We build recirculating chillers that cool chip-making tools. We need an interlock circuit board that lets a chiller run only while the emergency-off loops, the safety switches and the controller are all healthy. Compressor and heater also need proven coolant flow. Every trip must stay tripped until someone restarts. The board reports "ready" and "alarm" to the tool, and a technician sets local or remote running on it.

It stands over the controller on four M3 standoffs, 140 x 85 mm apart. From the front left standoff, the controller's 40-way socket is centred 40.2 mm right and 88.6 mm back, and its 26-way socket 110 mm right and 88.6 mm back. Both take 0.64 mm square contacts on a 2.54 mm grid, 6 to 7 mm deep, at up to 1.5 N each. Their mouths lie 16.5 mm below our board's underside.

The harnesses exist: 4.2 mm power plugs of 14, 6, 4 and 2 ways, a two-way 3.96 mm plug, and IEC 60603-13 ribbon sockets of 26 and 20 ways. Service stocks 5 x 20 mm fuses and must change one by hand.

We need 2,000 a year. The maker is an electronics assembler with one soldering line, for leaded parts, and little hand labour.

| Target (sizes without harnesses) | Limit |
|---|---|
| Plan room, hand-moved parts open | 170 x 110 mm |
| Height above the board, box shut | 30 mm |
| Room below it, controller contacts excepted | 6 mm |
| Supply | 22.8 to 26.4 V DC |
| Loads switched | five, 0.25 A each |
| All loads off after a stop or safety switch opens | 0.1 s |
| All loads off after the controller falls silent | 0.5 s |
| Supply dip that needs no restart | 0.2 s |
| Push of a harness plug | 80 N |
| Ribbon plug lifted without pulling its cable | 3 mm |
| Air | 5 to 50 °C |

The designer's answer:

**What has to fail safe**

The board must stop the chiller when something else has failed, including the controller. A small processor could read the switches, but its software would then need the same trust as the controller's. I use relays wired so that a healthy loop holds each coil in. A cut wire, a pulled plug or a lost supply then drops the relay.

Magnetically latching relays would ride through supply dips with no stored energy. They lose because they would also stay closed when a loop wire breaks.

**Nine relays in three ranks**

Three two-pole signal relays carry the interlocks. K9 holds while the emergency-off loops are closed, K4 while the safety switches are closed and the controller is alive, and K8 while coolant flows. Each holds itself, so every trip latches.

Five power relays, K2, K3 and K5 to K7, switch the loads. They take their supply through the interlocks, so a welded load contact is still cut upstream. The loads add up to 5 x 0.25 = 1.25 A, within the 2 A contacts of the signal relays and the 5 A contacts of the power relays. A 2.5 A fuse protects the whole against short circuits. K1 gives the alarm, and an optocoupler gives the ready signal.

A watchdog circuit keeps K4 out when the controller's pulses stop for about 0.2 s. Arming needs a fresh edge, so a line stuck low can't restart the chiller. After a safety-switch trip that edge comes from the controller, so its software must wait for a person. A software fault could then restart the chiller as soon as a switch closes. Before release, K4's pull-in must therefore also need a press of the start button; whether the harness brings that signal to K4 has to be worked out.

**Riding through a dip**

A 4,700 µF, 50 V capacitor feeds the interlock coils. They draw about 34 mA with the start lamp, so 0.2 s costs 0.034 x 0.2 / 0.0047 = 1.4 V.

A 10 ohm resistor limits the charging current. It takes ½ x 0.0047 x 26.4² = 1.6 J at switch-on, so I choose a flameproof wirewound type rated for 2 J pulses. A resettable fuse of 25 ohm guards against a grounded loop. At the lowest supply, these two resistances lose 1.2 V and two Schottky diodes about 0.7 V. The coils keep about 20.9 V, above the 19.2 V (80% of their rating) that I allow for pull-in, but a warm coil needs more.

**A tall capacitor under a low lid**

The capacitor is 25 mm across and 51 mm long. Standing, it would break the 30 mm height limit, so it lies on the board. Two 1 mm leads shouldn't carry its 35 g through transport. A nylon tie goes round the can and through two 3.2 mm holes, 22 mm apart.

The relays stand beside it in one row at 11 mm pitch, 98.5 mm long over the cases. The closest pair is 0.5 mm apart. Two rows would take about the same area, but the rear row's load tracks would have to thread between the front row's pins to reach the power plugs.

**The board and its edges**

The board is 150 x 100 x 1.6 mm FR4 with two copper layers. It reaches 5 mm past the standoffs at the front and sides and 10 mm at the back, where the controller's sockets lie 3.6 mm behind the rear standoffs.

Thickness is a choice between sag and leads. I estimate that an 80 N push on the 14-way plug would bend the bare board 3.7 mm, if the standoffs clamp its corners flat. At 1.0 mm thick it would bend (1.6/1.0)³ = 4.1 times as far, about 15 mm, far past the 6 mm of room below. At 2.4 mm, leads that reach 3 mm down from the top face would leave only 0.6 mm for the solder joint.

Each standoff has only one screw. If the corners turned freely, even the 1.6 mm board would bend four times as far, about 15 mm. A steel bar therefore stands on edge along the front, 130 mm long, 6 mm high and 1.5 mm thick, with five soldered tabs. Hinged at its ends and taking the whole 80 N at its middle, it bends 80 x 130³ / (48 x 200,000 x 27) = 0.7 mm. I allow 0.8 mm more for the board between bar, plug and standoffs, so 1.5 mm in all. Underneath, the bar would fill the room below and need soldering by hand. On top it goes through the solder wave, and it ends 3.6 mm below the ramps that the plugs' latches grip.

The upright power headers stand along the front and left edges with their latches outward. The two-way 3.96 mm plug enters from the left. Nine places for optional parts stay empty.

**Reaching the controller**

The contacts must end 23 mm below the board to enter the sockets by 6.5 mm. I make these two headers to length: 66 pins a board is 132,000 a year, enough for a progressive die. A connector house could also supply them to length, which I haven't costed. The pins are 0.64 mm square hard brass, nickel- and gold-plated.

A single moulded block could guide them over the whole drop. It would need 0.56 mm square cores about 16 mm long, and such slender cores bend in the mould. Two spacers, each 2.3 mm high, do the same work. One lies against the board and the other ends 16.2 mm below it, 0.3 mm short of the socket mouths. Without the lower one, each pin would be a 20.7 mm cantilever that half a newton bends by about 1 mm.

The spacers are injection-moulded in PBT-GF30 V0 with 1 degree of draft. Their holes are 0.08 mm tighter than the pins, with 0.3 mm lead-ins.

**What the technician touches**

Plain ribbon headers would be simpler, but then people pull on the cable. I buy headers with ejector levers. Swung 45 degrees, a lever's toe rises 3.5 mm under the socket. The two headers stand 16.6 mm apart, which leaves room for fingers.

A soldered fuse can't be changed in service, and open clips leave it exposed. The bought holder has a cover with two closed rings, which lift the fuse out of its clips when the cover is pulled. A two-pole slide switch selects local or remote.

**Made, bought and soldered**

The bare board is drilled, plated, etched, masked, tinned and routed. Plated holes are wider than their leads so that solder can rise. The label is die-cut polyester. The stiffening bar is laser-cut from 1.5 mm steel sheet and then tinned, so that its tabs take solder. Relays, plug headers, fuse parts, switch, capacitors and semiconductors are catalogue parts, since 2,000 boards a year can't repay tools for them.

Every soldered part that stands on the top face, except the large capacitor, goes through one solder wave. The stacking headers can't, because their 23 mm pins would dip into the solder.

**Order of assembly**

1. Insert the small parts and relays, then the switch, plug headers, fuse holder and stiffening bar.
2. Tape over the holes of the stacking headers and the capacitor, and wave-solder.
3. Press each set of pins into its lower spacer and the upper spacer onto them, against depth stops. Insert the headers from below and solder them from above.
4. Lay the capacitor flat and solder it by hand.
5. Wash, then fit the tie, which so meets no solder heat.
6. Slide the fuse into the cover's rings, press the cover in and stick the label on.
7. Apply 24 V, open each loop in turn and watch the outputs.

**Check against the brief**

- **Plan room:** met. The board is 150 x 100 mm, and an open lever reaches 3.8 mm past its right edge, so 153.8 x 100 mm.
- **Height:** met, 26.3 mm at the shut levers. The tie over the capacitor reaches 26 mm.
- **Room below:** met at rest, 3.8 mm at the tie's head. Under the 14-way plug, 1.4 mm of lead and 1.5 mm of sag would make 2.9 mm, and the tie's head dips too; both are to be tested.
- **Supply:** not shown for warm coils. From 22.8 V the interlock coils get about 20.9 V, but at 57 °C they need 14% more than at 20 °C. Relays must be chosen whose pull-in at 20 °C is at most 20.9 / 1.14 = 18.3 V. At 26.4 V the capacitor is at about half its rated voltage, and its resistor takes 1.6 J of the 2 J allowed, or 1.97 J if the capacitor is 20% over its nominal value.
- **Loads:** met, about 1.3 A with the relay coils, on 2 A contacts.
- **Stop in 0.1 s:** to be tested. One relay release cuts the loads in each case.
- **Silent controller in 0.5 s:** to be tested. The watchdog waits about 0.2 s.
- **Flow for compressor and heater:** to be tested. K8's release must cut both.
- **Trips stay tripped:** not met for K4, which the controller alone can re-arm.
- **Supply dip:** the latches hold by calculation. The loads drop out and return, so whether the flow switch stays closed and the controller's pulses go on meanwhile is to be tested in the chiller.
- **Plug push:** to be tested. I estimate about 120 MPa in the bare board, against a strength of 345 MPa, and at most 290 MPa in the stiffening bar, against a yield strength of 355 MPa. The ribbon plugs and those at the left edge press where no bar helps. The sag there must be worked out, and a second bar added if it uses up the room below.
- **Ribbon plug:** met, 3.5 mm.
- **Air:** met by estimate. The board's 2.2 W over 0.03 m² of surface at 10 W/m²K adds about 7 K, and the capacitor is rated for 85 °C. The relays' own limit must be checked in their catalogue.
- **Fuse, controller and harness fits:** met. The fuse changes by hand, and the contacts enter the sockets by 6.5 mm, within the 6 to 7 mm asked. Seating them takes up to 66 x 1.5 = 99 N; how far this bends the board has to be worked out.
- **Little hand labour:** not shown. The stacking headers and the capacitor need 68 x 2,000 = 136,000 hand-soldered joints a year. The assembler must agree to them, or a soldering robot must take them over.

Some weak spots remain. The emergency stop has one channel, so this is no rated safety relay, and a welded K9 contact could leave the loads live. Before release, the emergency-off buttons must also open a bought, rated safety relay in the load supply ahead of this board, which costs room in the chiller and perhaps second contacts in the buttons. It needs a manual reset, or a welded K9 contact could restart the loads when a button is released, and its own supply must outlast a 0.2 s dip. The alarm contacts close to signal, so a cut alarm wire looks healthy; the tool's interlock belongs on the ready output, which the buyer has yet to confirm. Four standoffs alone would leave the front edge springy, and 6 mm of room is too little for a hand to support it from below. The stiffening bar has to hold it, and the push test must show that it does. The model below doesn't have two changes yet: it still lacks the start-button condition on K4 and the safety relay ahead of the board.

design.py (build123d, millimetres) builds the pieces and their assembly, and ends with product, the parts list, where each made piece names the folder of its shop programs. Its other words: bodies: what moves as one, the first standing still; joins: how the copies of a body hold; joints: a tree, each at 0 in the pose drawn; holds_by: the pair that keeps a setting, or hand, or load; flexible: thin and springy; stops: copies that meet at the end of a range; order: each copy with the way it comes from, and how far; show: about six seconds of the product at work; stands: false if it is held, hung or bolted down; mounted: what a wall, door or bench holds; comes_out: pulls right out; bends: pressed aside as the other moves; part_of: the larger machine; in_place: wound, tied or threaded where it sits; yearly: how many are made in a year; spec: the ratings, loads, sizes and flows of such a product.

FILE: design.py
"""Interlock relay board of a recirculating chiller, 24 V DC."""
from math import atan2, cos, sin, sqrt

from build123d import *


GRID = 2.54
DIP_ROW = 3 * GRID
POST, POST_POINT, POWER_POST = 0.64, 0.18, 1.14  # square contacts
TAIL = 3  # leads, from the board's top face down
STAND_OFF = 0.5  # under a body, so that its holes vent in the solder wave
UP, UP_2D = (Align.CENTER, Align.CENTER, Align.MIN), (Align.CENTER, Align.MIN)

# Board; parts are placed from its front left corner
BOARD_L, BOARD_W, BOARD_T = 150, 100, 1.6
MOUNT_D = 3.5  # for M3
MOUNTS = [(x, y) for x in (5, 145) for y in (5, 90)]
SERVICE_AT, SERVICE_PITCH, SERVICE_D = Pos(28, 10.6), 11 * GRID, 2.6  # CN9, left empty
LABEL_AT, LABEL_W, LABEL_L, LABEL_R, LABEL_T = Pos(9, 33.5), 12.5, 36, 1.5, 0.1
BAR_AT, BAR_L, BAR_H, BAR_T, BAR_PITCH = Pos(BOARD_L / 2, 2.5), 130, 6, 1.5, 31  # stiffens the front edge, below the plugs' latches

# Relays, placed with the board: width, height and drill of each kind; the cases have no gate dimples
RELAY_X, RELAY_Y, RELAY_PITCH, RELAY_L = 53.8, 33.7, 11, 20
RELAY_SIZE = {"signal": (10, 8.4, 1), "power": (10, 10, 1.1), "alarm": (11, 11, 1.1)}
RELAY_ROW = ["signal"] * 2 + ["power"] * 3 + ["signal"] + ["power"] * 2 + ["alarm"]
RELAYS = {f"K{9 - k}": (kind, RELAY_X + k * RELAY_PITCH) for k, kind in enumerate(RELAY_ROW)}
RELAY_STEPS = {"signal": ((0, 3, 5, 7), (0, 3, 5, 7)), "power": ((0, 4, 7), (0,)),
               "alarm": ((0, 4, 7), (0, 4, 7))}  # left and right pins seen from above, in grid steps from the coil

# Small parts, placed with the board: x and y of pin 1, angle
COIL_DIODE_Y, BANK_X, BANK_Y, BANK_PITCH = 45.2, 118.5, 19.3, 3.3
SMALL_PARTS = {
    "U1": (59.8, 67, -90), "Q1": (64.3, 49.7, 0), "R3": (48.2, 47.5, 90), "R2": (52.1, 47.5, 90),  # watchdog
    "C4": (66, 56.8, 0), "C5": (66, 63.2, 0),
    "R5": (80.2, 62.6, -90), "R4": (85.3, 62.6, -90), "D2": (120.2, 63.5, 90), "D1": (124.8, 63.5, 90),
    "R6": (130.2, 60.5, 0), "R8": (100.6, 88.4, 180), "R9": (17.6, 74.6, 90), "R10": (41.4, 89.6, 180),
    "C12": (100.6, 85.6, 180), "D5": (134.8, 20.5, 0), "D6": (54.3, 17.7, 0), "D7": (120.2, 60.3, 0),
    **{f"D2{k + 1}": (BANK_X + k * BANK_PITCH, BANK_Y, 90) for k in range(RELAY_ROW.count("power"))},  # freewheel diodes
    **{f"D1{ref[1]}": (x - DIP_ROW / 2, COIL_DIODE_Y, 0) if kind == "signal" else (x + DIP_ROW / 2, COIL_DIODE_Y, 180)
       for ref, (kind, x) in RELAYS.items()},  # coil diodes, cathode at the coil's plus
}
PTC_AT, PTC_D, PTC_T, PTC_H = Pos(136, 87.6), 6.5, 3, 8  # resettable fuse of the switch loops
BUS_Y, BUS_PITCH = 76.5, 0.75  # first of the sensor tracks that run to CN1
LANE_Y, LANE_PITCH, ALARM_Y = 18.3, 0.6, (17.15, 15.4)  # tracks to the freewheel diodes and the alarm relay

# Upright diodes and resistor of the hold-up supply: diameter, height, lead pitch; the body stands over the first pin
UPRIGHT_Y, WIRE_D = 22.2, 0.7
DIODE = (2.6, 4.2, 1.5 * GRID)
RESISTOR, RESISTOR_WAIST = (3.6, 9, 2 * GRID), 0.25
UPRIGHTS = {"D3": (Pos(31, UPRIGHT_Y), DIODE), "D4": (Pos(25.5, UPRIGHT_Y), DIODE),
            "R7": (Pos(40, UPRIGHT_Y) * Rot(Z=90), RESISTOR)}

# Dipped ceramic capacitors, placed with the board; plain ovals
BEAD_STEP, BEAD_ROOM, FILTER_AT = 5.2, (7, 4.6), Pos(76.7, 94.8)
BEAD_AT = {ref: Pos(52, 55.2 + BEAD_STEP * k) for k, ref in enumerate(("C2", "C3", "C1"))}
BEAD_L, BEAD_W, BEAD_H, BEAD_PITCH = 4, 2.4, 4.5, 5

# Power headers, 4.2 mini-fit standard: columns and place
CELL, CAVITY, CAVITY_KEY, CAVITY_DEPTH, TAIL_ROWS = 4.2, 3.8, 0.9, 9.6, 5.5
POWER_W, POWER_H, POWER_RIM, WASH_W, WASH_H = 9.6, 12.8, 0.6, 1.8, 0.7
RAMP_W, RAMP_OUT, RAMP_LEAD, RAMP_H = 3.4, 1.4, 2.4, 3.2
POWER_PIN_L, CRANK_H = 8.2, 1.3
POWER_FRONT, POWER_LEFT = 11.3, 11
POWER_AT = {7: Pos(91.2, POWER_FRONT), 3: Pos(58.1, POWER_FRONT),
            2: Pos(POWER_LEFT, 78.4) * Rot(Z=-90), 1: Pos(POWER_LEFT, 55.8) * Rot(Z=-90)}

# Side-entry header, 3.96 VH standard; its origin lies between the solder tails
SIDE_AT = Pos(15.5, 66.1) * Rot(Z=-90)
SIDE_PITCH, SIDE_W, SIDE_H, SIDE_AXIS, SIDE_REACH = 3.96, 7.8, 7, 4.9, 13.4
SIDE_BACK, SIDE_T, TONGUE_W, TONGUE_END, TONGUE_TOP = 2.6, 3.2, 5.4, 11.8, 8.5

# Ribbon headers, IEC 60603-13: columns and place; sizes along x count from the last pin
RIBBON_X = 118
RIBBON_AT = {13: Pos(RIBBON_X, 54.2), 10: Pos(RIBBON_X, 79.2)}
RIBBON_W, RIBBON_H, RIBBON_END, RIBBON_FLOOR, CONTACT_L = 8.4, 13.2, 10.9, 6.3, 6
SOCKET_W, SOCKET_END, KEY_W = 6.4, 3.92, 4.1
SHOULDER_Z, EAR_ROOT, ARCH_W, ARCH_H = 6.7, 2.4, 5.2, 3.4
PIVOT_X, PIVOT_Z, PIVOT_D = 5.9, 8.7, 1.2
CODE_SHIFT, CODE_Z = 1, 8.8  # seats for coding keys, to the right of the second pin from each end

# Ejector levers, one thickness from foot to pad; places count from the pivot, with the lever shut
LEVER_T, LEVER_PLAY, LEVER_BACK, LEVER_SWING = 3.6, 0.2, 2, 45
LEVER_TOE, LEVER_SOLE = 4, 3.4
HOOK_TIP, HOOK_ROOT, HOOK_Z, NOSE_H, NOSE_R = -3.1, -1.2, 12.2, 0.8, 0.3
KNEE_AT, KNEE_R, WAIST_AT, WAIST_L = (1.6, 11.6), 3, (1.4, 5.8), 2.8
PAD_SLOPE, PAD_L, PAD_T, RIB_PITCH, RIBS = 38, 7.5, 1.6, 0.65, 8
STUD_R, STUD_SPAN, STUD_AT = 0.85, 5.6, (-0.7, 9)
BUMP_R, BUMPS = 0.75, [(0.25, 7.45), (-1.35, 7.45)]  # the studs' detent on the header's ears

# Stacking headers under the board, made to the height over the controller, for 2.54 sockets: columns and place
STACK_Y = 93.6
STACK_AT = {20: Pos(45.2, STACK_Y), 13: Pos(115, STACK_Y)}
STACK_DROP, STACK_CONTACT, SPACER_H, STACK_TAIL = 23, 6.8, 2.3, 1.3
SPACER_RIB, SPACER_RELIEF, SPACER_DRAFT = 0.5, 0.4, 1
SPACER_GRIP, SPACER_LEAD = 0.08, 0.3  # interference on the pins, and their lead-in

# Hold-up capacitor, lying; its origin lies between the solder joints
CAN_AT = Pos(32, 30.4)
CAN_D, CAN_L, CAN_START, CAN_R, SEAL_D, SEAL_DEPTH = 25, 51, 4.5, 1.8, 19, 1
GROOVE_AT, GROOVE_R, GROOVE_DEPTH = 6.5, 2.5, 0.8
LEAD_D, LEAD_PITCH = 1, 12.5
TIE_Y, TIE_W, TIE_T, TIE_PITCH, TIE_HOLE, TIE_TEETH = 41, 2.5, 1, 22, 3.2, 56

# Holder for a 5 x 20 fuse, IEC 60127-2
HOLDER_AT = Pos(126, 13)
HOLDER_L, HOLDER_W, HOLDER_H, HOLDER_WALL = 26.5, 8.6, 19, 0.8
COVER_T, TAB_W, WINDOW_Z, WINDOW_H = 1.5, 4.6, 17, 1.4
FUSE_D, GLASS_D, FUSE_L, FUSE_CAP, FUSE_Z, HOLDER_FLOOR = 5.2, 4.8, 20, 5, 10.5, 3.5
WRAP, CLIP_PINCH = 1.2, 0.25  # the jaws reach past the fuse's axis, and press on caps of 5.0 to 5.3
CLIP_T, CLIP_W, CLIP_GAP, CLIP_LIP, CLIP_PITCH, CLIP_LEG = 0.4, 4, 3.2, 0.8, 15, 1.2
RING_X, RING_W, RING_H, RING_T, RING_BORE, STEM_W = 3.9, 6.7, 8, 1.6, 5.4, 3
ARM_T, ARM_GAP, ARM_Z, ARM_PLAY, BARB = 0.6, 0.8, 14.5, 0.1, 0.5

# Four-pin dual-in-line cases: the optocouplers, placed with the board, and the two-pole slide switch
DIP_W, LEG_T, LEG_Z = 6.2, 0.25, 2.4
DIP_PINS = [(x * DIP_ROW / 2, y * GRID / 2) for x, y in ((-1, 1), (-1, -1), (1, -1), (1, 1))]
OPTO_AT = {ref: Pos(x, 52.9) * Rot(Z=-90) for ref, x in (("U3", 78.9), ("U2", 84))}
OPTO_L, OPTO_H = 4.3, 4.3
SWITCH_AT = Pos(143.5, 66.4)
SWITCH_L, SWITCH_H, WELL_DEPTH = 6.6, 4.5, 1
KNOB, KNOB_H, KNOB_TRAVEL = 1.4, 1.6, 2
POLES = [(0, -GRID / 2), (0, GRID / 2)]

TOP = STACK_DROP + BOARD_T  # level, as mounted; the stacking pins end on z = 0


def two_rows(columns, pitch=GRID, apart=GRID):
    """Pin places, column by column from the left, front pin first."""
    return [((k - (columns - 1) / 2) * pitch, side * apart / 2) for k in range(columns) for side in (-1, 1)]


def power_pins(columns):
    """As the catalogue counts them: row by row, the latch's row last."""
    return sorted(two_rows(columns, CELL, TAIL_ROWS), key=lambda at: -at[1])


def pair(pitch):
    return [(-pitch / 2, 0), (pitch / 2, 0)]


def relay_pins(kind):
    return [(side * DIP_ROW / 2, (3.5 - step) * GRID) for side, steps in zip((-1, 1), RELAY_STEPS[kind]) for step in steps]


def last_pin(columns):
    return (columns - 1) * GRID / 2


def power_length(columns):
    return columns * CELL + 2 * POWER_RIM


def ribbon_length(columns):
    return 2 * (last_pin(columns) + RIBBON_END)


# Plated holes: place, pins, drill, and the outline's length, width and shift along y
LANDS = {
    **{ref: (STACK_AT[n], two_rows(n), 1.1, n * GRID, 2 * GRID, 0) for ref, n in (("CN1", 20), ("CN2", 13))},
    **{ref: (RIBBON_AT[n], two_rows(n), 1.1, ribbon_length(n), RIBBON_W, 0) for ref, n in (("CN5", 13), ("CN6", 10))},
    **{ref: (POWER_AT[n], power_pins(n), 1.4, power_length(n), POWER_W, 0)
       for ref, n in (("CN3", 7), ("CN7", 3), ("CN11", 2), ("CN12", 1))},
    "CN8": (SIDE_AT, pair(SIDE_PITCH), 1.8, SIDE_W, SIDE_REACH + 2, 1 - SIDE_REACH / 2),
    "C6": (CAN_AT, pair(LEAD_PITCH), 1.3, CAN_D, CAN_L, CAN_START + CAN_L / 2),
    "F1": (HOLDER_AT, pair(CLIP_PITCH), 1.5, HOLDER_L, HOLDER_W, 0),
    "F2": (PTC_AT, pair(2 * GRID), 0.8, PTC_D, PTC_T, 0),
    "SW1": (SWITCH_AT, DIP_PINS, 0.8, DIP_W, SWITCH_L, 0),
    **{ref: (Pos(x, RELAY_Y), relay_pins(kind), RELAY_SIZE[kind][2], RELAY_SIZE[kind][0], RELAY_L, 0)
       for ref, (kind, x) in RELAYS.items()},
    **{ref: (place, DIP_PINS, 0.8, DIP_W, OPTO_L, 0) for ref, place in OPTO_AT.items()},
    **{ref: (place, [(0, 0), (0, pitch)], 1.1, d, pitch + d, pitch / 2) for ref, (place, (d, _, pitch)) in UPRIGHTS.items()},
    **{ref: (place, pair(BEAD_PITCH), 0.8, *BEAD_ROOM, 0) for ref, place in BEAD_AT.items()},
    "TP1": (HOLDER_AT * Pos(-15.2, 0), [(0, 0)], 1, 0, 0, 0),  # test pad ahead of the fuse
    "BAR": (BAR_AT, [(k * BAR_PITCH, 0) for k in range(-2, 3)], 2.3, BAR_L, BAR_T, 0),
}
EMPTY = {  # do not populate: service header, varistor, option links, threshold trim and five filters
    "DNP_CN9": (SERVICE_AT, two_rows(5), 1, ribbon_length(5), RIBBON_W, 0),
    "DNP_ZNR1": (Pos(70, 10.4), [(1.5, 3.75), (-1.5, -3.75)], 1.2, 6, 11, 0),
    "DNP_JP1": (Pos(132, 65.5), two_rows(2), 1, 2 * GRID, 2 * GRID, 0),
    "DNP_R1": (Pos(56, 48.8), two_rows(1), 0.8, 2, 4, 0),
    "DNP_C7": (Pos(144.8, 78.6), two_rows(1), 0.8, 2, 4, 0),
    **{f"DNP_C{11 - k}": (FILTER_AT * Pos(BEAD_STEP * k, 0) * Rot(Z=90), pair(BEAD_PITCH), 0.8, *BEAD_ROOM, 0) for k in range(4)},
}
LANDS |= EMPTY
PLAIN_HOLES = [*[(Pos(*at), MOUNT_D) for at in MOUNTS],
               *[(SERVICE_AT * Pos(*at), SERVICE_D) for at in pair(SERVICE_PITCH)],
               *[(CAN_AT * Pos(x, TIE_Y), TIE_HOLE) for x, _ in pair(TIE_PITCH)]]


def make_board():
    with BuildPart() as board:
        with BuildSketch():
            Rectangle(BOARD_L, BOARD_W, align=Align.MIN)
            for place, d in PLAIN_HOLES:
                with Locations(place):
                    Circle(d / 2, mode=Mode.SUBTRACT)
            for place, pins, d, *_ in LANDS.values():
                with Locations(place), Locations(*pins):
                    Circle(d / 2, mode=Mode.SUBTRACT)
        extrude(amount=BOARD_T)
    return board.part


def make_label():
    with BuildPart() as label:
        with BuildSketch():
            RectangleRounded(LABEL_W, LABEL_L, LABEL_R)
        extrude(amount=LABEL_T)
    return label.part


def make_bar():
    """On edge, with square solder tabs; its holes vent on both sides of it."""
    with BuildPart() as bar:
        Box(BAR_L, BAR_T, BAR_H, align=UP)
        with Locations(*[(x, y, -TAIL) for x, y in LANDS["BAR"][1]]):
            Box(BAR_T, BAR_T, TAIL, align=UP)
    return bar.part


def make_power_pin():
    """Cranked under the housing, from the 4.2 grid to the rows of the board."""
    with BuildPart() as pin:
        with BuildSketch(Plane.YZ):
            with Locations((CELL / 2, 0.2)):
                Rectangle(POWER_POST, POWER_PIN_L, align=UP_2D)
        extrude(amount=POWER_POST / 2, both=True)
        chamfer(pin.edges().group_by(Axis.Z)[-1], 0.3)
        with Locations((0, TAIL_ROWS / 2, -TAIL)):
            Cylinder(POWER_POST / 2, TAIL + CRANK_H, align=UP)
    return pin.part


def make_power_header(columns):
    length = power_length(columns)
    cells = two_rows(columns, CELL, CELL)
    with BuildSketch() as keyed:
        Rectangle(CAVITY, CAVITY)
        chamfer(keyed.vertices().group_by(Axis.Y)[-1], CAVITY_KEY)
    with BuildPart() as header:
        with BuildSketch():
            RectangleRounded(length, POWER_W, 0.3)
            with Locations(*cells):
                Rectangle(POWER_POST, POWER_POST, mode=Mode.SUBTRACT)
        extrude(amount=POWER_H)
        with BuildSketch(Plane.XY.offset(POWER_H)):  # square and keyed cavities alternate in pairs
            for k, cell in enumerate(cells):
                with Locations(cell):
                    if k % 8 in (0, 3, 5, 6):
                        add(keyed.sketch)
                    else:
                        Rectangle(CAVITY, CAVITY)
        extrude(amount=-CAVITY_DEPTH, mode=Mode.SUBTRACT)
        with GridLocations(CELL, 0, columns, 1):  # wash slots and room for the cranks
            Box(WASH_W, POWER_W, WASH_H, align=UP, mode=Mode.SUBTRACT)
            Box(WASH_W, TAIL_ROWS + WASH_W, CRANK_H, align=UP, mode=Mode.SUBTRACT)
        with BuildSketch(Plane.YZ), Locations((-POWER_W / 2, POWER_H)):  # latch ramp
            Polygon((0, 0), (-RAMP_OUT, -RAMP_LEAD), (-RAMP_OUT, -RAMP_H), (0, -RAMP_H), align=None)
        extrude(amount=RAMP_W / 2, both=True)
        if columns > 2:  # rib that marks the first circuit
            with Locations((-length / 2, CELL / 2)):
                Cylinder(0.4, POWER_H, align=UP)
    return header.part


def make_side_header():
    with BuildPart() as header:
        with BuildSketch(Plane.XZ.offset(SIDE_BACK)):
            RectangleRounded(SIDE_W, SIDE_H, 0.4, align=UP_2D)
            with Locations((0, SIDE_AXIS)), Locations(*pair(SIDE_PITCH)):
                Rectangle(POWER_POST, POWER_POST, mode=Mode.SUBTRACT)
        extrude(amount=SIDE_T)
        with BuildSketch(Plane.YZ):  # locking tongue
            Polygon((-SIDE_BACK, SIDE_H), (-SIDE_BACK, TONGUE_TOP), (2 - TONGUE_END, TONGUE_TOP),
                    (1.6 - TONGUE_END, TONGUE_TOP + 0.5), (-TONGUE_END, TONGUE_TOP - 0.5), (-TONGUE_END, SIDE_H), align=None)
        extrude(amount=TONGUE_W / 2, both=True)
    return header.part


def make_side_pin():
    with BuildPart() as pin:
        with BuildLine(Plane.YZ):
            FilletPolyline((0, -TAIL), (0, SIDE_AXIS), (-SIDE_REACH, SIDE_AXIS), radius=1.2)
        with BuildSketch(Plane.XY.offset(-TAIL)):
            Rectangle(POWER_POST, POWER_POST)
        sweep()
        chamfer(pin.edges().group_by(Axis.Y)[0], 0.25)
    return pin.part


def make_ribbon_header(columns):
    last = last_pin(columns)
    end, pivot = last + RIBBON_END, (last + PIVOT_X, PIVOT_Z)
    ear = [(pivot[0] + x + side * 0.7, PIVOT_Z + z) for (x, z), side in zip(BUMPS, (1, -1))]
    slot = LEVER_T + LEVER_PLAY
    front = Plane.XZ.offset(RIBBON_W / 2)
    with BuildPart() as header:
        with BuildSketch(Plane.XZ):  # one half: wall, ear with its detent, foot
            Polygon((0, 0), (end, 0), (end, SHOULDER_Z), *ear, (last + EAR_ROOT, RIBBON_H), (0, RIBBON_H), align=None)
            with Locations(pivot), Locations(*BUMPS):
                Circle(BUMP_R)
            with Locations((pivot[0], 0)):
                Rectangle(ARCH_W, ARCH_H, align=UP_2D, mode=Mode.SUBTRACT)
        extrude(amount=RIBBON_W / 2, both=True)
        with Locations((end - 1, 0)):  # the open lever lies on this end wall
            Box(2, slot, RIBBON_H, align=UP)
        with BuildSketch(Plane.XZ):  # lever slot
            with Locations((last + 0.6, PIVOT_Z - LEVER_SOLE)):
                Rectangle(RIBBON_END, RIBBON_H, align=Align.MIN)
            with Locations(Pos(*pivot) * Rot(Z=-LEVER_SWING) * Pos(LEVER_BACK, 0)):
                Rectangle(RIBBON_END, 2 * RIBBON_H, align=(Align.MIN, Align.CENTER), mode=Mode.SUBTRACT)
        extrude(amount=slot / 2, both=True, mode=Mode.SUBTRACT)
        with Locations(front), Locations(pivot):
            Hole(PIVOT_D / 2)
        mirror(about=Plane.YZ)
        with BuildSketch(front):  # seats for coding keys, and the relief along the foot
            for z, size in ((RIBBON_H, (2, 2.4)), (CODE_Z, (1.2, 1.6))):
                with Locations((CODE_SHIFT, z)), Locations(*pair(2 * (last - GRID))):
                    Rectangle(*size)
            Rectangle(2 * (last + 1.8), ARCH_H, align=UP_2D)
        extrude(amount=-0.6, mode=Mode.SUBTRACT)
        with BuildSketch(Plane.XY.offset(RIBBON_FLOOR)):  # socket pocket and centre key
            Rectangle(2 * (last + SOCKET_END), SOCKET_W)
            Rectangle(KEY_W, RIBBON_W, align=(Align.CENTER, Align.MAX))
        extrude(amount=RIBBON_H, mode=Mode.SUBTRACT)
        with BuildSketch(front), Locations((-last, RIBBON_H)):  # arrow at pin 1
            Polygon((-1.6, 0), (0, -2.8), (1.6, 0), align=None)
        extrude(amount=-0.3, mode=Mode.SUBTRACT)
        with Locations(*two_rows(columns)):
            Box(POST, POST, RIBBON_FLOOR, align=UP, mode=Mode.SUBTRACT)
    return header.part


def make_lever():
    """Upright about its pivot: the foot lies under the socket, the hook over its strain relief."""
    instep = RIBBON_FLOOR - PIVOT_Z
    pad = Pos(HOOK_TIP, HOOK_Z + NOSE_H) * Rot(Z=PAD_SLOPE)
    on_pad = [(pad * Pos(*at)).position for at in ((PAD_L + 0.4, -PAD_T), (PAD_L, 0), (0, 0))]
    with BuildPart() as lever:
        with BuildSketch(Plane.XZ) as side:  # foot, back, pad, hook and breast
            Polygon((-LEVER_TOE, instep), (-LEVER_TOE, -LEVER_SOLE), (-0.6, -LEVER_SOLE), (1.5, -1.3), (LEVER_BACK, 0),
                    (LEVER_BACK, WAIST_AT[1]), KNEE_AT, *on_pad, (HOOK_TIP, HOOK_Z), (HOOK_ROOT, HOOK_Z), (-LEVER_BACK, instep),
                    align=None)
            for corner, radius in ((KNEE_AT, KNEE_R), (on_pad[0], NOSE_R), (on_pad[-1], NOSE_R)):
                fillet(side.vertices().sort_by_distance(corner)[0], radius)
            with Locations(pad), Locations(*[(PAD_L - (k + 0.8) * RIB_PITCH, 0) for k in range(RIBS)]):
                Rectangle(0.35, 0.35, rotation=45, mode=Mode.SUBTRACT)
            with Locations(WAIST_AT):
                Rectangle(LEVER_BACK, WAIST_L, align=Align.MIN, mode=Mode.SUBTRACT)
            Circle(PIVOT_D / 2, mode=Mode.SUBTRACT)
        extrude(amount=LEVER_T / 2, both=True)
        with BuildSketch(Plane.XZ):  # the studs, flush with the breast, click in between the ears' bumps
            with Locations(STUD_AT):
                Circle(STUD_R)
            add(side.sketch_local, mode=Mode.INTERSECT)
        extrude(amount=STUD_SPAN / 2, both=True)
    return lever.part


def make_pivot():
    with BuildPart() as pivot:
        Cylinder(PIVOT_D / 2, RIBBON_W - 0.4, rotation=(90, 0, 0))
    return pivot.part


def make_post(length):
    with BuildPart() as post:
        Box(POST, POST, length, align=UP)
        chamfer(post.edges().filter_by(Plane.XY), POST_POINT)
    return post.part


def make_stacking_pin():
    return make_post(TOP + STACK_TAIL)


def make_spacer(columns):
    """The pins are pressed in from its flat top."""
    hole = POST - SPACER_GRIP
    top = Plane.XY.offset(SPACER_H)
    with BuildPart() as spacer:
        with BuildSketch(top):
            RectangleRounded(columns * GRID, 2 * GRID, 0.3)
        extrude(amount=-SPACER_H, taper=SPACER_DRAFT)
        Box(columns * GRID, 2 * (GRID - SPACER_RIB), SPACER_RELIEF, align=UP, mode=Mode.SUBTRACT)
        with Locations(*two_rows(columns)):
            Box(hole, hole, SPACER_H, align=UP, mode=Mode.SUBTRACT)
        chamfer(spacer.faces().sort_by(Axis.Z)[-1].inner_wires().edges(), SPACER_LEAD)
    return spacer.part


def make_can():
    """Along y, from the rim round its seal."""
    with BuildPart() as can:
        with BuildSketch() as half:
            Rectangle(CAN_D / 2, CAN_L, align=Align.MIN)
            with Locations((CAN_D / 2 + GROOVE_R - GROOVE_DEPTH, GROOVE_AT)):  # rolled groove that grips the seal
                Circle(GROOVE_R, mode=Mode.SUBTRACT)
            fillet(half.vertices().group_by(Axis.X)[-1], CAN_R)
            Rectangle(SEAL_D / 2, SEAL_DEPTH, align=Align.MIN, mode=Mode.SUBTRACT)
        revolve(axis=Axis.Y)
        with Locations((0, CAN_L, 0)):  # scored vent
            for angle in (0, 90):
                Box(SEAL_D, 0.4, 0.5, rotation=(0, angle, 0), mode=Mode.SUBTRACT)
    return can.part


def make_wire(d, corners, radius):
    """A lead that rises through the board and bends along x."""
    with BuildPart() as wire:
        with BuildLine(Plane.XZ):
            FilletPolyline((0, -TAIL), *corners, radius=radius)
        with BuildSketch(Plane.XY.offset(-TAIL)):
            Circle(d / 2)
        sweep()
    return wire.part


def make_can_lead():
    return make_wire(LEAD_D, [(0, CAN_D / 2), (CAN_START + SEAL_DEPTH, CAN_D / 2)], 1.5)


def make_upright(d, height, waist=0):
    with BuildPart() as body:
        with BuildSketch(Plane.XZ) as half, Locations((0, STAND_OFF)):
            Rectangle(d / 2, height, align=Align.MIN)
            fillet(half.vertices().group_by(Axis.X)[-1], d / 5)
            if waist:  # between a resistor's end caps
                with Locations((d - waist, height / 2)):
                    SlotOverall(height - 2.5, d, rotation=90, mode=Mode.SUBTRACT)
        revolve(axis=Axis.Z)
        with Locations((0, 0, -TAIL)):
            Cylinder(WIRE_D / 2, TAIL + STAND_OFF, align=UP)
    return body.part


def make_hairpin(height, pitch):
    end = STAND_OFF + height
    return make_wire(WIRE_D, [(0, end + 2), (-pitch, end + 2), (-pitch, end)], 1.8)


def make_switch_leg():
    """Its shoulder stands on the board, and the case lies toward -x."""
    with BuildPart() as leg:
        with BuildLine(Plane.XZ):
            FilletPolyline((0, 0), (0, LEG_Z), ((DIP_W - DIP_ROW) / 2, LEG_Z), radius=0.4)
        with BuildSketch():
            Rectangle(LEG_T, 1.2)
        sweep()
        with Locations((0, 0, -TAIL)):
            Box(LEG_T, 0.5, TAIL, align=UP)
    return leg.part


def make_switch():
    with BuildPart() as case:
        with BuildSketch(Plane.XY.offset(STAND_OFF)):
            RectangleRounded(DIP_W, SWITCH_L, 0.3)
        extrude(amount=SWITCH_H - STAND_OFF)
        with BuildSketch(Plane.XY.offset(SWITCH_H)), Locations(*POLES):
            Rectangle(KNOB + KNOB_TRAVEL, KNOB + 0.2)
        extrude(amount=-WELL_DEPTH, mode=Mode.SUBTRACT)
    return case.part


def make_knob():
    """Its contact and detent lie inside the switch"""
    with BuildPart() as knob:
        Box(KNOB, KNOB, KNOB_H, align=UP)
        chamfer(knob.edges().group_by(Axis.Z)[-1], 0.2)
    return knob.part


def make_tie():
    """Pulled tight round the can and through the board; a closed loop with a solid head"""
    leg, r = (TIE_PITCH - TIE_T) / 2, CAN_D / 2
    angle = 2 * atan2(leg, r)  # from the can's lowest line to where the strap leaves it
    x, z = r * sin(angle), r - r * cos(angle)
    with BuildSketch() as inside:
        Polygon((-leg, -BOARD_T), (leg, -BOARD_T), (leg, 0), (x, z), (-x, z), (-leg, 0), align=None)
        with Locations((0, r)):
            Circle(r)
    with BuildPart() as tie:
        with BuildSketch(Plane.XZ):
            offset(inside.sketch, TIE_T)
            add(inside.sketch, mode=Mode.SUBTRACT)
            with Locations((0, r)), PolarLocations(r + TIE_T, TIE_TEETH, 0, 180, endpoint=True):  # ratchet teeth
                Rectangle(0.3, 0.3, rotation=45, mode=Mode.SUBTRACT)
        extrude(amount=TIE_W / 2, both=True)
        with Locations((TIE_PITCH / 2, 0, -BOARD_T - 3.8)):  # pawl head
            Box(4.5, 4.5, 3.8, align=UP)
    return tie.part


def make_holder():
    mouth, seat = HOLDER_L / 2 - HOLDER_WALL, FUSE_L / 2 + 0.4
    with BuildPart() as holder:
        with BuildSketch():
            RectangleRounded(HOLDER_L, HOLDER_W, 0.4)
            with Locations(*pair(CLIP_PITCH)):
                Rectangle(CLIP_LEG, CLIP_T, mode=Mode.SUBTRACT)
        extrude(amount=HOLDER_H)
        with BuildSketch(Plane.XZ):  # the pocket's sloping ends centre the fuse on its clips
            Polygon((0, HOLDER_FLOOR), (seat, HOLDER_FLOOR), (seat, FUSE_Z), (mouth, FUSE_Z + 3), (mouth, HOLDER_H), (0, HOLDER_H),
                    align=None)
            mirror(about=Plane.YZ)
        extrude(amount=HOLDER_W / 2 - HOLDER_WALL, both=True, mode=Mode.SUBTRACT)
        with BuildSketch(Plane.XZ), Locations((0, HOLDER_H)):  # sight notches
            SlotOverall(8, 3.2, rotation=90)
        extrude(amount=HOLDER_W, both=True, mode=Mode.SUBTRACT)
        with Locations((0, 0, WINDOW_Z)):  # windows for the cover's barbs
            Box(HOLDER_L, TAB_W + 0.4, WINDOW_H, mode=Mode.SUBTRACT)
    return holder.part


def make_cover():
    """Carries the fuse in two closed rings, and clicks into the holder's end windows."""
    arm = HOLDER_L / 2 - HOLDER_WALL - ARM_PLAY
    bow = arm - ARM_T - ARM_GAP / 2
    tip = WINDOW_Z + WINDOW_H / 2
    with BuildPart() as cover:
        with BuildSketch(Plane.XZ):  # hairpin springs with a barb at the free end
            SlotCenterPoint((bow, HOLDER_H), (bow, ARM_Z), ARM_GAP + 2 * ARM_T)
            SlotCenterPoint((bow, HOLDER_H), (bow, ARM_Z), ARM_GAP, mode=Mode.SUBTRACT)
            with Locations((0, HOLDER_H), (bow, tip)):
                Rectangle(HOLDER_L, HOLDER_H, align=Align.MIN, mode=Mode.SUBTRACT)
            Polygon((arm, tip - WINDOW_H), (arm + BARB, tip - BARB), (arm, tip), align=None)
            mirror(about=Plane.YZ)
        extrude(amount=TAB_W / 2, both=True)
        with BuildSketch(Plane.XY.offset(HOLDER_H)):
            RectangleRounded(HOLDER_L - 1.2, HOLDER_W - 1, 0.5)
            RectangleRounded(HOLDER_L + 1, TAB_W, 0.6)
            SlotOverall(6, 2.6, mode=Mode.SUBTRACT)
        extrude(amount=COVER_T)
        fillet(cover.edges().group_by(Axis.Z)[-1], 0.3)
        with BuildSketch(Plane.YZ.offset(-RING_X), Plane.YZ.offset(RING_X)), Locations((0, FUSE_Z)):  # rings
            RectangleRounded(RING_W, RING_H, 2.5)
            Rectangle(STEM_W, HOLDER_H - FUSE_Z, align=UP_2D)
            Circle(RING_BORE / 2, mode=Mode.SUBTRACT)
        extrude(amount=RING_T / 2, both=True)
    return cover.part


def make_clip():
    """Lyre spring on a solder leg, drawn free"""
    r, bow = FUSE_D / 2, HOLDER_FLOOR + CLIP_T + CLIP_GAP / 2
    throat = Pos(sqrt(r**2 - WRAP**2) - CLIP_PINCH, FUSE_Z + WRAP)
    with BuildPart() as clip:
        with BuildSketch(Plane.YZ):  # one jaw on its half of the bow
            for wall, mode in ((CLIP_T, Mode.ADD), (0, Mode.SUBTRACT)):
                SlotCenterPoint((0, FUSE_Z), (0, bow), CLIP_GAP + 2 * wall, mode=mode)
                with Locations((-CLIP_PINCH, FUSE_Z)):
                    Circle(r + wall, mode=mode)
            with Locations((0, HOLDER_FLOOR - CLIP_T)):
                Rectangle(FUSE_D, FUSE_Z + WRAP - HOLDER_FLOOR + CLIP_T, align=Align.MIN, mode=Mode.INTERSECT)
            with Locations(throat * Rot(Z=-25)):  # lead-in lip
                Rectangle(CLIP_T, CLIP_LIP, align=Align.MIN)
            mirror(about=Plane.YZ)
        extrude(amount=CLIP_W / 2, both=True)
        with Locations((0, 0, -TAIL)):
            Box(CLIP_LEG, CLIP_T, TAIL + HOLDER_FLOOR + CLIP_T / 2, align=UP)
    return clip.part


def make_fuse():
    with BuildPart() as fuse:
        Cylinder(GLASS_D / 2, FUSE_L, rotation=(0, 90, 0))
        with Locations(*pair(FUSE_L - FUSE_CAP)):
            Cylinder(FUSE_D / 2, FUSE_CAP, rotation=(0, 90, 0))
    return fuse.part


ON = Pos(Z=TOP)
SIDES = (Rot(Z=180), Rot())
PIVOTS = {n: [ON * place * side * Pos(last_pin(n) + PIVOT_X, 0, PIVOT_Z) for side in SIDES] for n, place in RIBBON_AT.items()}
KNOBS = [ON * SWITCH_AT * Pos(-KNOB_TRAVEL / 2, y, SWITCH_H - WELL_DEPTH) for _, y in POLES]


def at_pins(ref, z=TOP):
    place, pins, *_ = LANDS[ref]
    return [place * Pos(x, y, z) for x, y in pins]


def at_cells(columns):
    return [ON * POWER_AT[columns] * Pos(x, 0) * SIDES[y > 0] for x, y in two_rows(columns, CELL)]


if __name__ == "__main__":
    power_pin, lever, pivot = make_power_pin(), make_lever(), make_pivot()
    ribbon_pin, stack_pin = make_post(TAIL + RIBBON_FLOOR + CONTACT_L), make_stacking_pin()
    spacers = [Pos(Z=STACK_CONTACT), Pos(Z=STACK_DROP) * Rot(X=180)]  # the upper one, its relief to the board
    spread = Rot(Y=LEVER_SWING)
    assembly = Compound(children=[
        Pos(Z=STACK_DROP) * make_board(),  # Board-1
        ON * LABEL_AT * make_label(),  # Label-1
        ON * BAR_AT * make_bar(),  # Stiffening bar-1
        ON * POWER_AT[7] * make_power_header(7),  # Power header 14-1
        *[place * power_pin for place in at_cells(7)],  # Power pin 14
        ON * POWER_AT[3] * make_power_header(3),  # Power header 6-1
        *[place * power_pin for place in at_cells(3)],  # Power pin 6
        ON * POWER_AT[2] * make_power_header(2),  # Power header 4-1
        *[place * power_pin for place in at_cells(2)],  # Power pin 4
        ON * POWER_AT[1] * make_power_header(1),  # Power header 2-1
        *[place * power_pin for place in at_cells(1)],  # Power pin 2
        ON * SIDE_AT * make_side_header(),  # Side header-1
        *[place * make_side_pin() for place in at_pins("CN8")],  # Side pin
        ON * RIBBON_AT[13] * make_ribbon_header(13),  # Ribbon header 26-1
        *[place * ribbon_pin for place in at_pins("CN5", TOP - TAIL)],  # Ribbon pin 26
        *[place * spread * lever for place in PIVOTS[13]],  # Ejector lever 26
        *[place * pivot for place in PIVOTS[13]],  # Pivot 26
        ON * RIBBON_AT[10] * make_ribbon_header(10),  # Ribbon header 20-1
        *[place * ribbon_pin for place in at_pins("CN6", TOP - TAIL)],  # Ribbon pin 20
        *[place * spread * lever for place in PIVOTS[10]],  # Ejector lever 20
        *[place * pivot for place in PIVOTS[10]],  # Pivot 20
        *[STACK_AT[20] * place * make_spacer(20) for place in spacers],  # Stacking spacer 40
        *[STACK_AT[13] * place * make_spacer(13) for place in spacers],  # Stacking spacer 26
        *[place * stack_pin for place in at_pins("CN1", 0) + at_pins("CN2", 0)],  # Stacking pin
        ON * CAN_AT * Pos(0, CAN_START, CAN_D / 2) * make_can(),  # Capacitor-1
        *[place * Rot(Z=90) * make_can_lead() for place in at_pins("C6")],  # Capacitor lead
        *[at_pins(ref)[0] * make_upright(*DIODE[:2]) for ref in ("D3", "D4")],  # Diode
        *[at_pins(ref)[1] * Rot(Z=90) * make_hairpin(*DIODE[1:]) for ref in ("D3", "D4")],  # Diode lead
        at_pins("R7")[0] * make_upright(*RESISTOR[:2], RESISTOR_WAIST),  # Resistor-1
        at_pins("R7")[1] * Rot(Z=90) * make_hairpin(*RESISTOR[1:]),  # Resistor lead-1
        ON * SWITCH_AT * make_switch(),  # Switch case-1
        *[ON * SWITCH_AT * Pos(x, y) * SIDES[x > 0] * make_switch_leg() for x, y in DIP_PINS],  # Switch leg
        *[place * make_knob() for place in KNOBS],  # Switch slider
        ON * CAN_AT * Pos(0, TIE_Y) * make_tie(),  # Cable tie-1
        ON * HOLDER_AT * make_holder(),  # Fuse holder-1
        *[place * make_clip() for place in at_pins("F1")],  # Fuse clip
        ON * HOLDER_AT * make_cover(),  # Fuse cover-1
        ON * HOLDER_AT * Pos(Z=FUSE_Z) * make_fuse(),  # Fuse-1
    ])


def copies(piece, count):
    return [f"{piece}-{k + 1}" for k in range(count)]


BLACK = {"material": "PBT-GF30 V0", "finish": "black plastic"}
WHITE = {"material": "PA6 V0", "finish": "#f6f5ee plastic"}
IVORY = {"material": "PA6 V0", "finish": "#ece6d2 plastic"}
GILT = {"material": "brass C260", "finish": "gold"}
TINNED = {"material": "brass C260", "finish": "tin"}
WIRE = {"material": "copper", "finish": "tin"}
STEEL = {"material": "stainless steel 304", "finish": "stainless steel"}

# Bought units in the order of insertion: piece, count, material; the soldered piece stands first
UNITS = {
    "glass Schottky diode BYV10-60, DO-41, 1 A": [("Diode lead", 2, WIRE), ("Diode", 2, {"finish": "#a8523c plastic"})],
    "flameproof wirewound resistor 10 ohm 1 W, 2 J pulse": [("Resistor lead", 1, WIRE), ("Resistor", 1, {"finish": "#9cc060 paint"})],
    "DIP slide switch, 2 poles, 24 V 25 mA": [
        ("Switch leg", 4, GILT), ("Switch case", 1, BLACK), ("Switch slider", 2, BLACK | {"finish": "#e8862c plastic"})],
    "side-entry header VH 3.96, 2 ways": [("Side pin", 2, TINNED), ("Side header", 1, WHITE)],
    **{f"power header 4.2, {2 * n} ways": [
        (f"Power pin {2 * n}", 2 * n, GILT), (f"Power header {2 * n}", 1, IVORY)] for n in POWER_AT},
    **{f"latching ribbon header IEC 60603-13, {2 * n} ways": [
        (f"Ribbon pin {2 * n}", 2 * n, GILT), (f"Ribbon header {2 * n}", 1, BLACK),
        (f"Ejector lever {2 * n}", 2, BLACK), (f"Pivot {2 * n}", 2, STEEL)] for n in RIBBON_AT},
    "covered board fuse holder, 6.3 A": [
        ("Fuse clip", 2, TINNED | {"material": "phosphor bronze", "flexible": True}),
        ("Fuse holder", 1, WHITE), ("Fuse cover", 1, WHITE)],
    "radial electrolytic capacitor 4700 uF 50 V 85 C": [
        ("Capacitor lead", 2, WIRE), ("Capacitor", 1, {"finish": "black plastic", "grams": 35})],  # sleeved aluminium
}
*WAVE_SOLDERED, CAPACITOR = [
    {"put": [copy for piece, count, _ in parts if piece != "Fuse cover" for copy in copies(piece, count)],
     "from": [0, 0, 1], "travel": 35} for parts in UNITS.values()]
STACK_PINS = iter(copies("Stacking pin", 2 * sum(STACK_AT)))
STACKS = [(f"stack {2 * n}", [next(STACK_PINS) for _ in two_rows(n)], *copies(f"Stacking spacer {2 * n}", 2)) for n in STACK_AT]
LEVERS = [(f"lever {2 * n} {side}", f"Ejector lever {2 * n}-{k + 1}", f"Ribbon header {2 * n}-1", PIVOTS[n][k])
          for n in RIBBON_AT for k, side in enumerate(("left", "right"))]
SLIDERS = [(f"switch {k + 1}", f"Switch slider-{k + 1}", place) for k, place in enumerate(KNOBS)]


def stack_steps(name, pins, lower, upper):
    """A stacking header is pressed together against depth stops, and goes in from below."""
    steps = [{"put": [lower]}, *[{"put": put, "from": [0, 0, 1], "travel": 15} for put in (pins, [upper])]]
    return [{"group": name, "steps": steps}, {"put": [f"@{name}"], "from": [0, 0, -1], "travel": 35}]


product = {
    "name": "Chiller interlock circuit board",
    "yearly": 2000,
    "part_of": "recirculating chiller",
    "stands": False,
    "mounted": ["Board-1"],  # on four M3 standoffs of the chiller
    "pieces": {
        # with its relays and small parts, which are bought and soldered in; the green is solder mask
        "Board": {"folder": "board", "material": "FR4", "finish": "#1c8c56 plastic"},
        "Label": {"folder": "label", "material": "polyester film", "finish": "white plastic"},
        "Stiffening bar": {"folder": "stiffening_bar", "material": "steel S355", "finish": "tin"},
        "Stacking pin": {"folder": "stacking_pin", **GILT},  # gilt all over, with no tinned tail
        **{f"Stacking spacer {2 * n}": {"folder": f"spacer_{2 * n}", **BLACK} for n in STACK_AT},
        **{piece: {"bought": unit, **material} for unit, parts in UNITS.items() for piece, _, material in parts},
        "Fuse": {"bought": "cartridge fuse 5 x 20, F 2.5 A", "finish": "nickel", "grams": 1},  # glass between the caps
        "Cable tie": {"bought": "cable tie 2.5 x 150", "material": "PA6", "finish": "#dcdcd2 plastic", "flexible": True},
    },
    "bodies": {"frame": ["Board-1"], **{name: [lever] for name, lever, _, _ in LEVERS},
               **{name: [slider] for name, slider, _ in SLIDERS}, "fuse cover": ["Fuse cover-1", "Fuse-1"]},
    "joins": [*[[copy, "Board-1", "solder"] for parts in UNITS.values() for copy in copies(*parts[0][:2])],
              *[[copy, "Board-1", "solder"] for copy in ("Diode-1", "Diode-2", "Resistor-1")],
              *[[pin, other, how] for _, pins, lower, upper in STACKS for pin in pins
                for other, how in ((lower, "press"), (upper, "press"), ("Board-1", "solder"))],
              ["Stiffening bar-1", "Board-1", "solder"],
              ["Label-1", "Board-1", "glue"],  # by its own adhesive back
              ["Cable tie-1", "Capacitor-1", "tie"], ["Cable tie-1", "Board-1", "tie"]],  # locked by its pawl
    "joints": [
        # the detent holds a lever only when shut; open, it lies on the end wall
        *[{"name": name, "type": "hinge", "on": "frame", "moves": name, "at": place.position, "axis": -place.y_axis.direction,
           "range": [0, LEVER_SWING], "holds_by": [lever, header]} for name, lever, header, place in LEVERS],
        *[{"name": name, "type": "slide", "on": "frame", "moves": name, "at": place.position, "axis": [1, 0, 0],
           "range": [0, KNOB_TRAVEL], "holds_by": [slider, "Switch case-1"]} for name, slider, place in SLIDERS],
        # the cover's two barbs hold it as well as the clips
        {"name": "fuse cover", "type": "slide", "on": "frame", "moves": "fuse cover", "at": (ON * HOLDER_AT * Pos(Z=FUSE_Z)).position,
         "axis": [0, 0, 1], "range": [0, HOLDER_H], "comes_out": True, "holds_by": ["Fuse clip-1", "Fuse-1"]},
    ],
    "stops": [*[{"joint": name, "at": at, "between": [lever, header]} for name, lever, header, _ in LEVERS for at in (0, LEVER_SWING)],
              *[{"joint": name, "at": at, "between": [slider, "Switch case-1"]} for name, slider, _ in SLIDERS for at in (0, KNOB_TRAVEL)],
              {"joint": "fuse cover", "at": 0, "between": ["Fuse cover-1", "Fuse holder-1"]}],
    "bends": [[clip, "Fuse-1"] for clip in copies("Fuse clip", 2)],
    "order": [{"put": ["Board-1"]},
              # through the solder wave, with only leads under the board and the holes of CN1, CN2 and C6 taped over
              *WAVE_SOLDERED,
              {"put": ["Stiffening bar-1"], "from": [0, 0, 1], "travel": 35},
              # after the wave, soldered by hand; the can lies flat on the board, so that the tie won't strain its leads
              *[step for stack in STACKS for step in stack_steps(*stack)], CAPACITOR,
              # after all soldering and the wash
              {"put": ["Cable tie-1"], "in_place": "tied"},
              {"group": "carrier", "steps": [{"put": ["Fuse cover-1"]}, {"put": ["Fuse-1"], "from": [1, 0, 0], "travel": 25}]},
              {"put": ["@carrier"], "from": [0, 0, 1], "travel": 20},
              {"put": ["Label-1"], "from": [0, 0, 1], "travel": 30}],
    "show": [{"move": {name: LEVER_SWING for name, *_ in LEVERS}, "seconds": 1.5},
             {"move": {name: KNOB_TRAVEL for name, *_ in SLIDERS}, "seconds": 0.5},
             {"move": {"fuse cover": HOLDER_H}, "seconds": 1.5},
             {"move": {"fuse cover": 0}, "seconds": 1.5},
             {"move": {name: 0 for name, *_ in LEVERS + SLIDERS}, "seconds": 1}],
    "spec": {"volts": 24, "watts": 2.2, "range_c": [5, 50], "grams": 170,  # its own heat; the outputs pass on 30 W more
             "mates": [["Board-1", "holes 140 x 85"],
                       *[[f"Ribbon header {2 * n}-1", f"IEC 60603-13 socket, {2 * n} ways"] for n in RIBBON_AT],
                       *[[f"Power header {2 * n}-1", f"mini-fit 4.2 plug, {2 * n} ways"] for n in POWER_AT],
                       *[[f"Stacking spacer {2 * n}-1", f"2.54 board socket, {2 * n} ways"] for n in STACK_AT],
                       ["Side header-1", "VH 3.96 plug, 2 ways"]]},
}
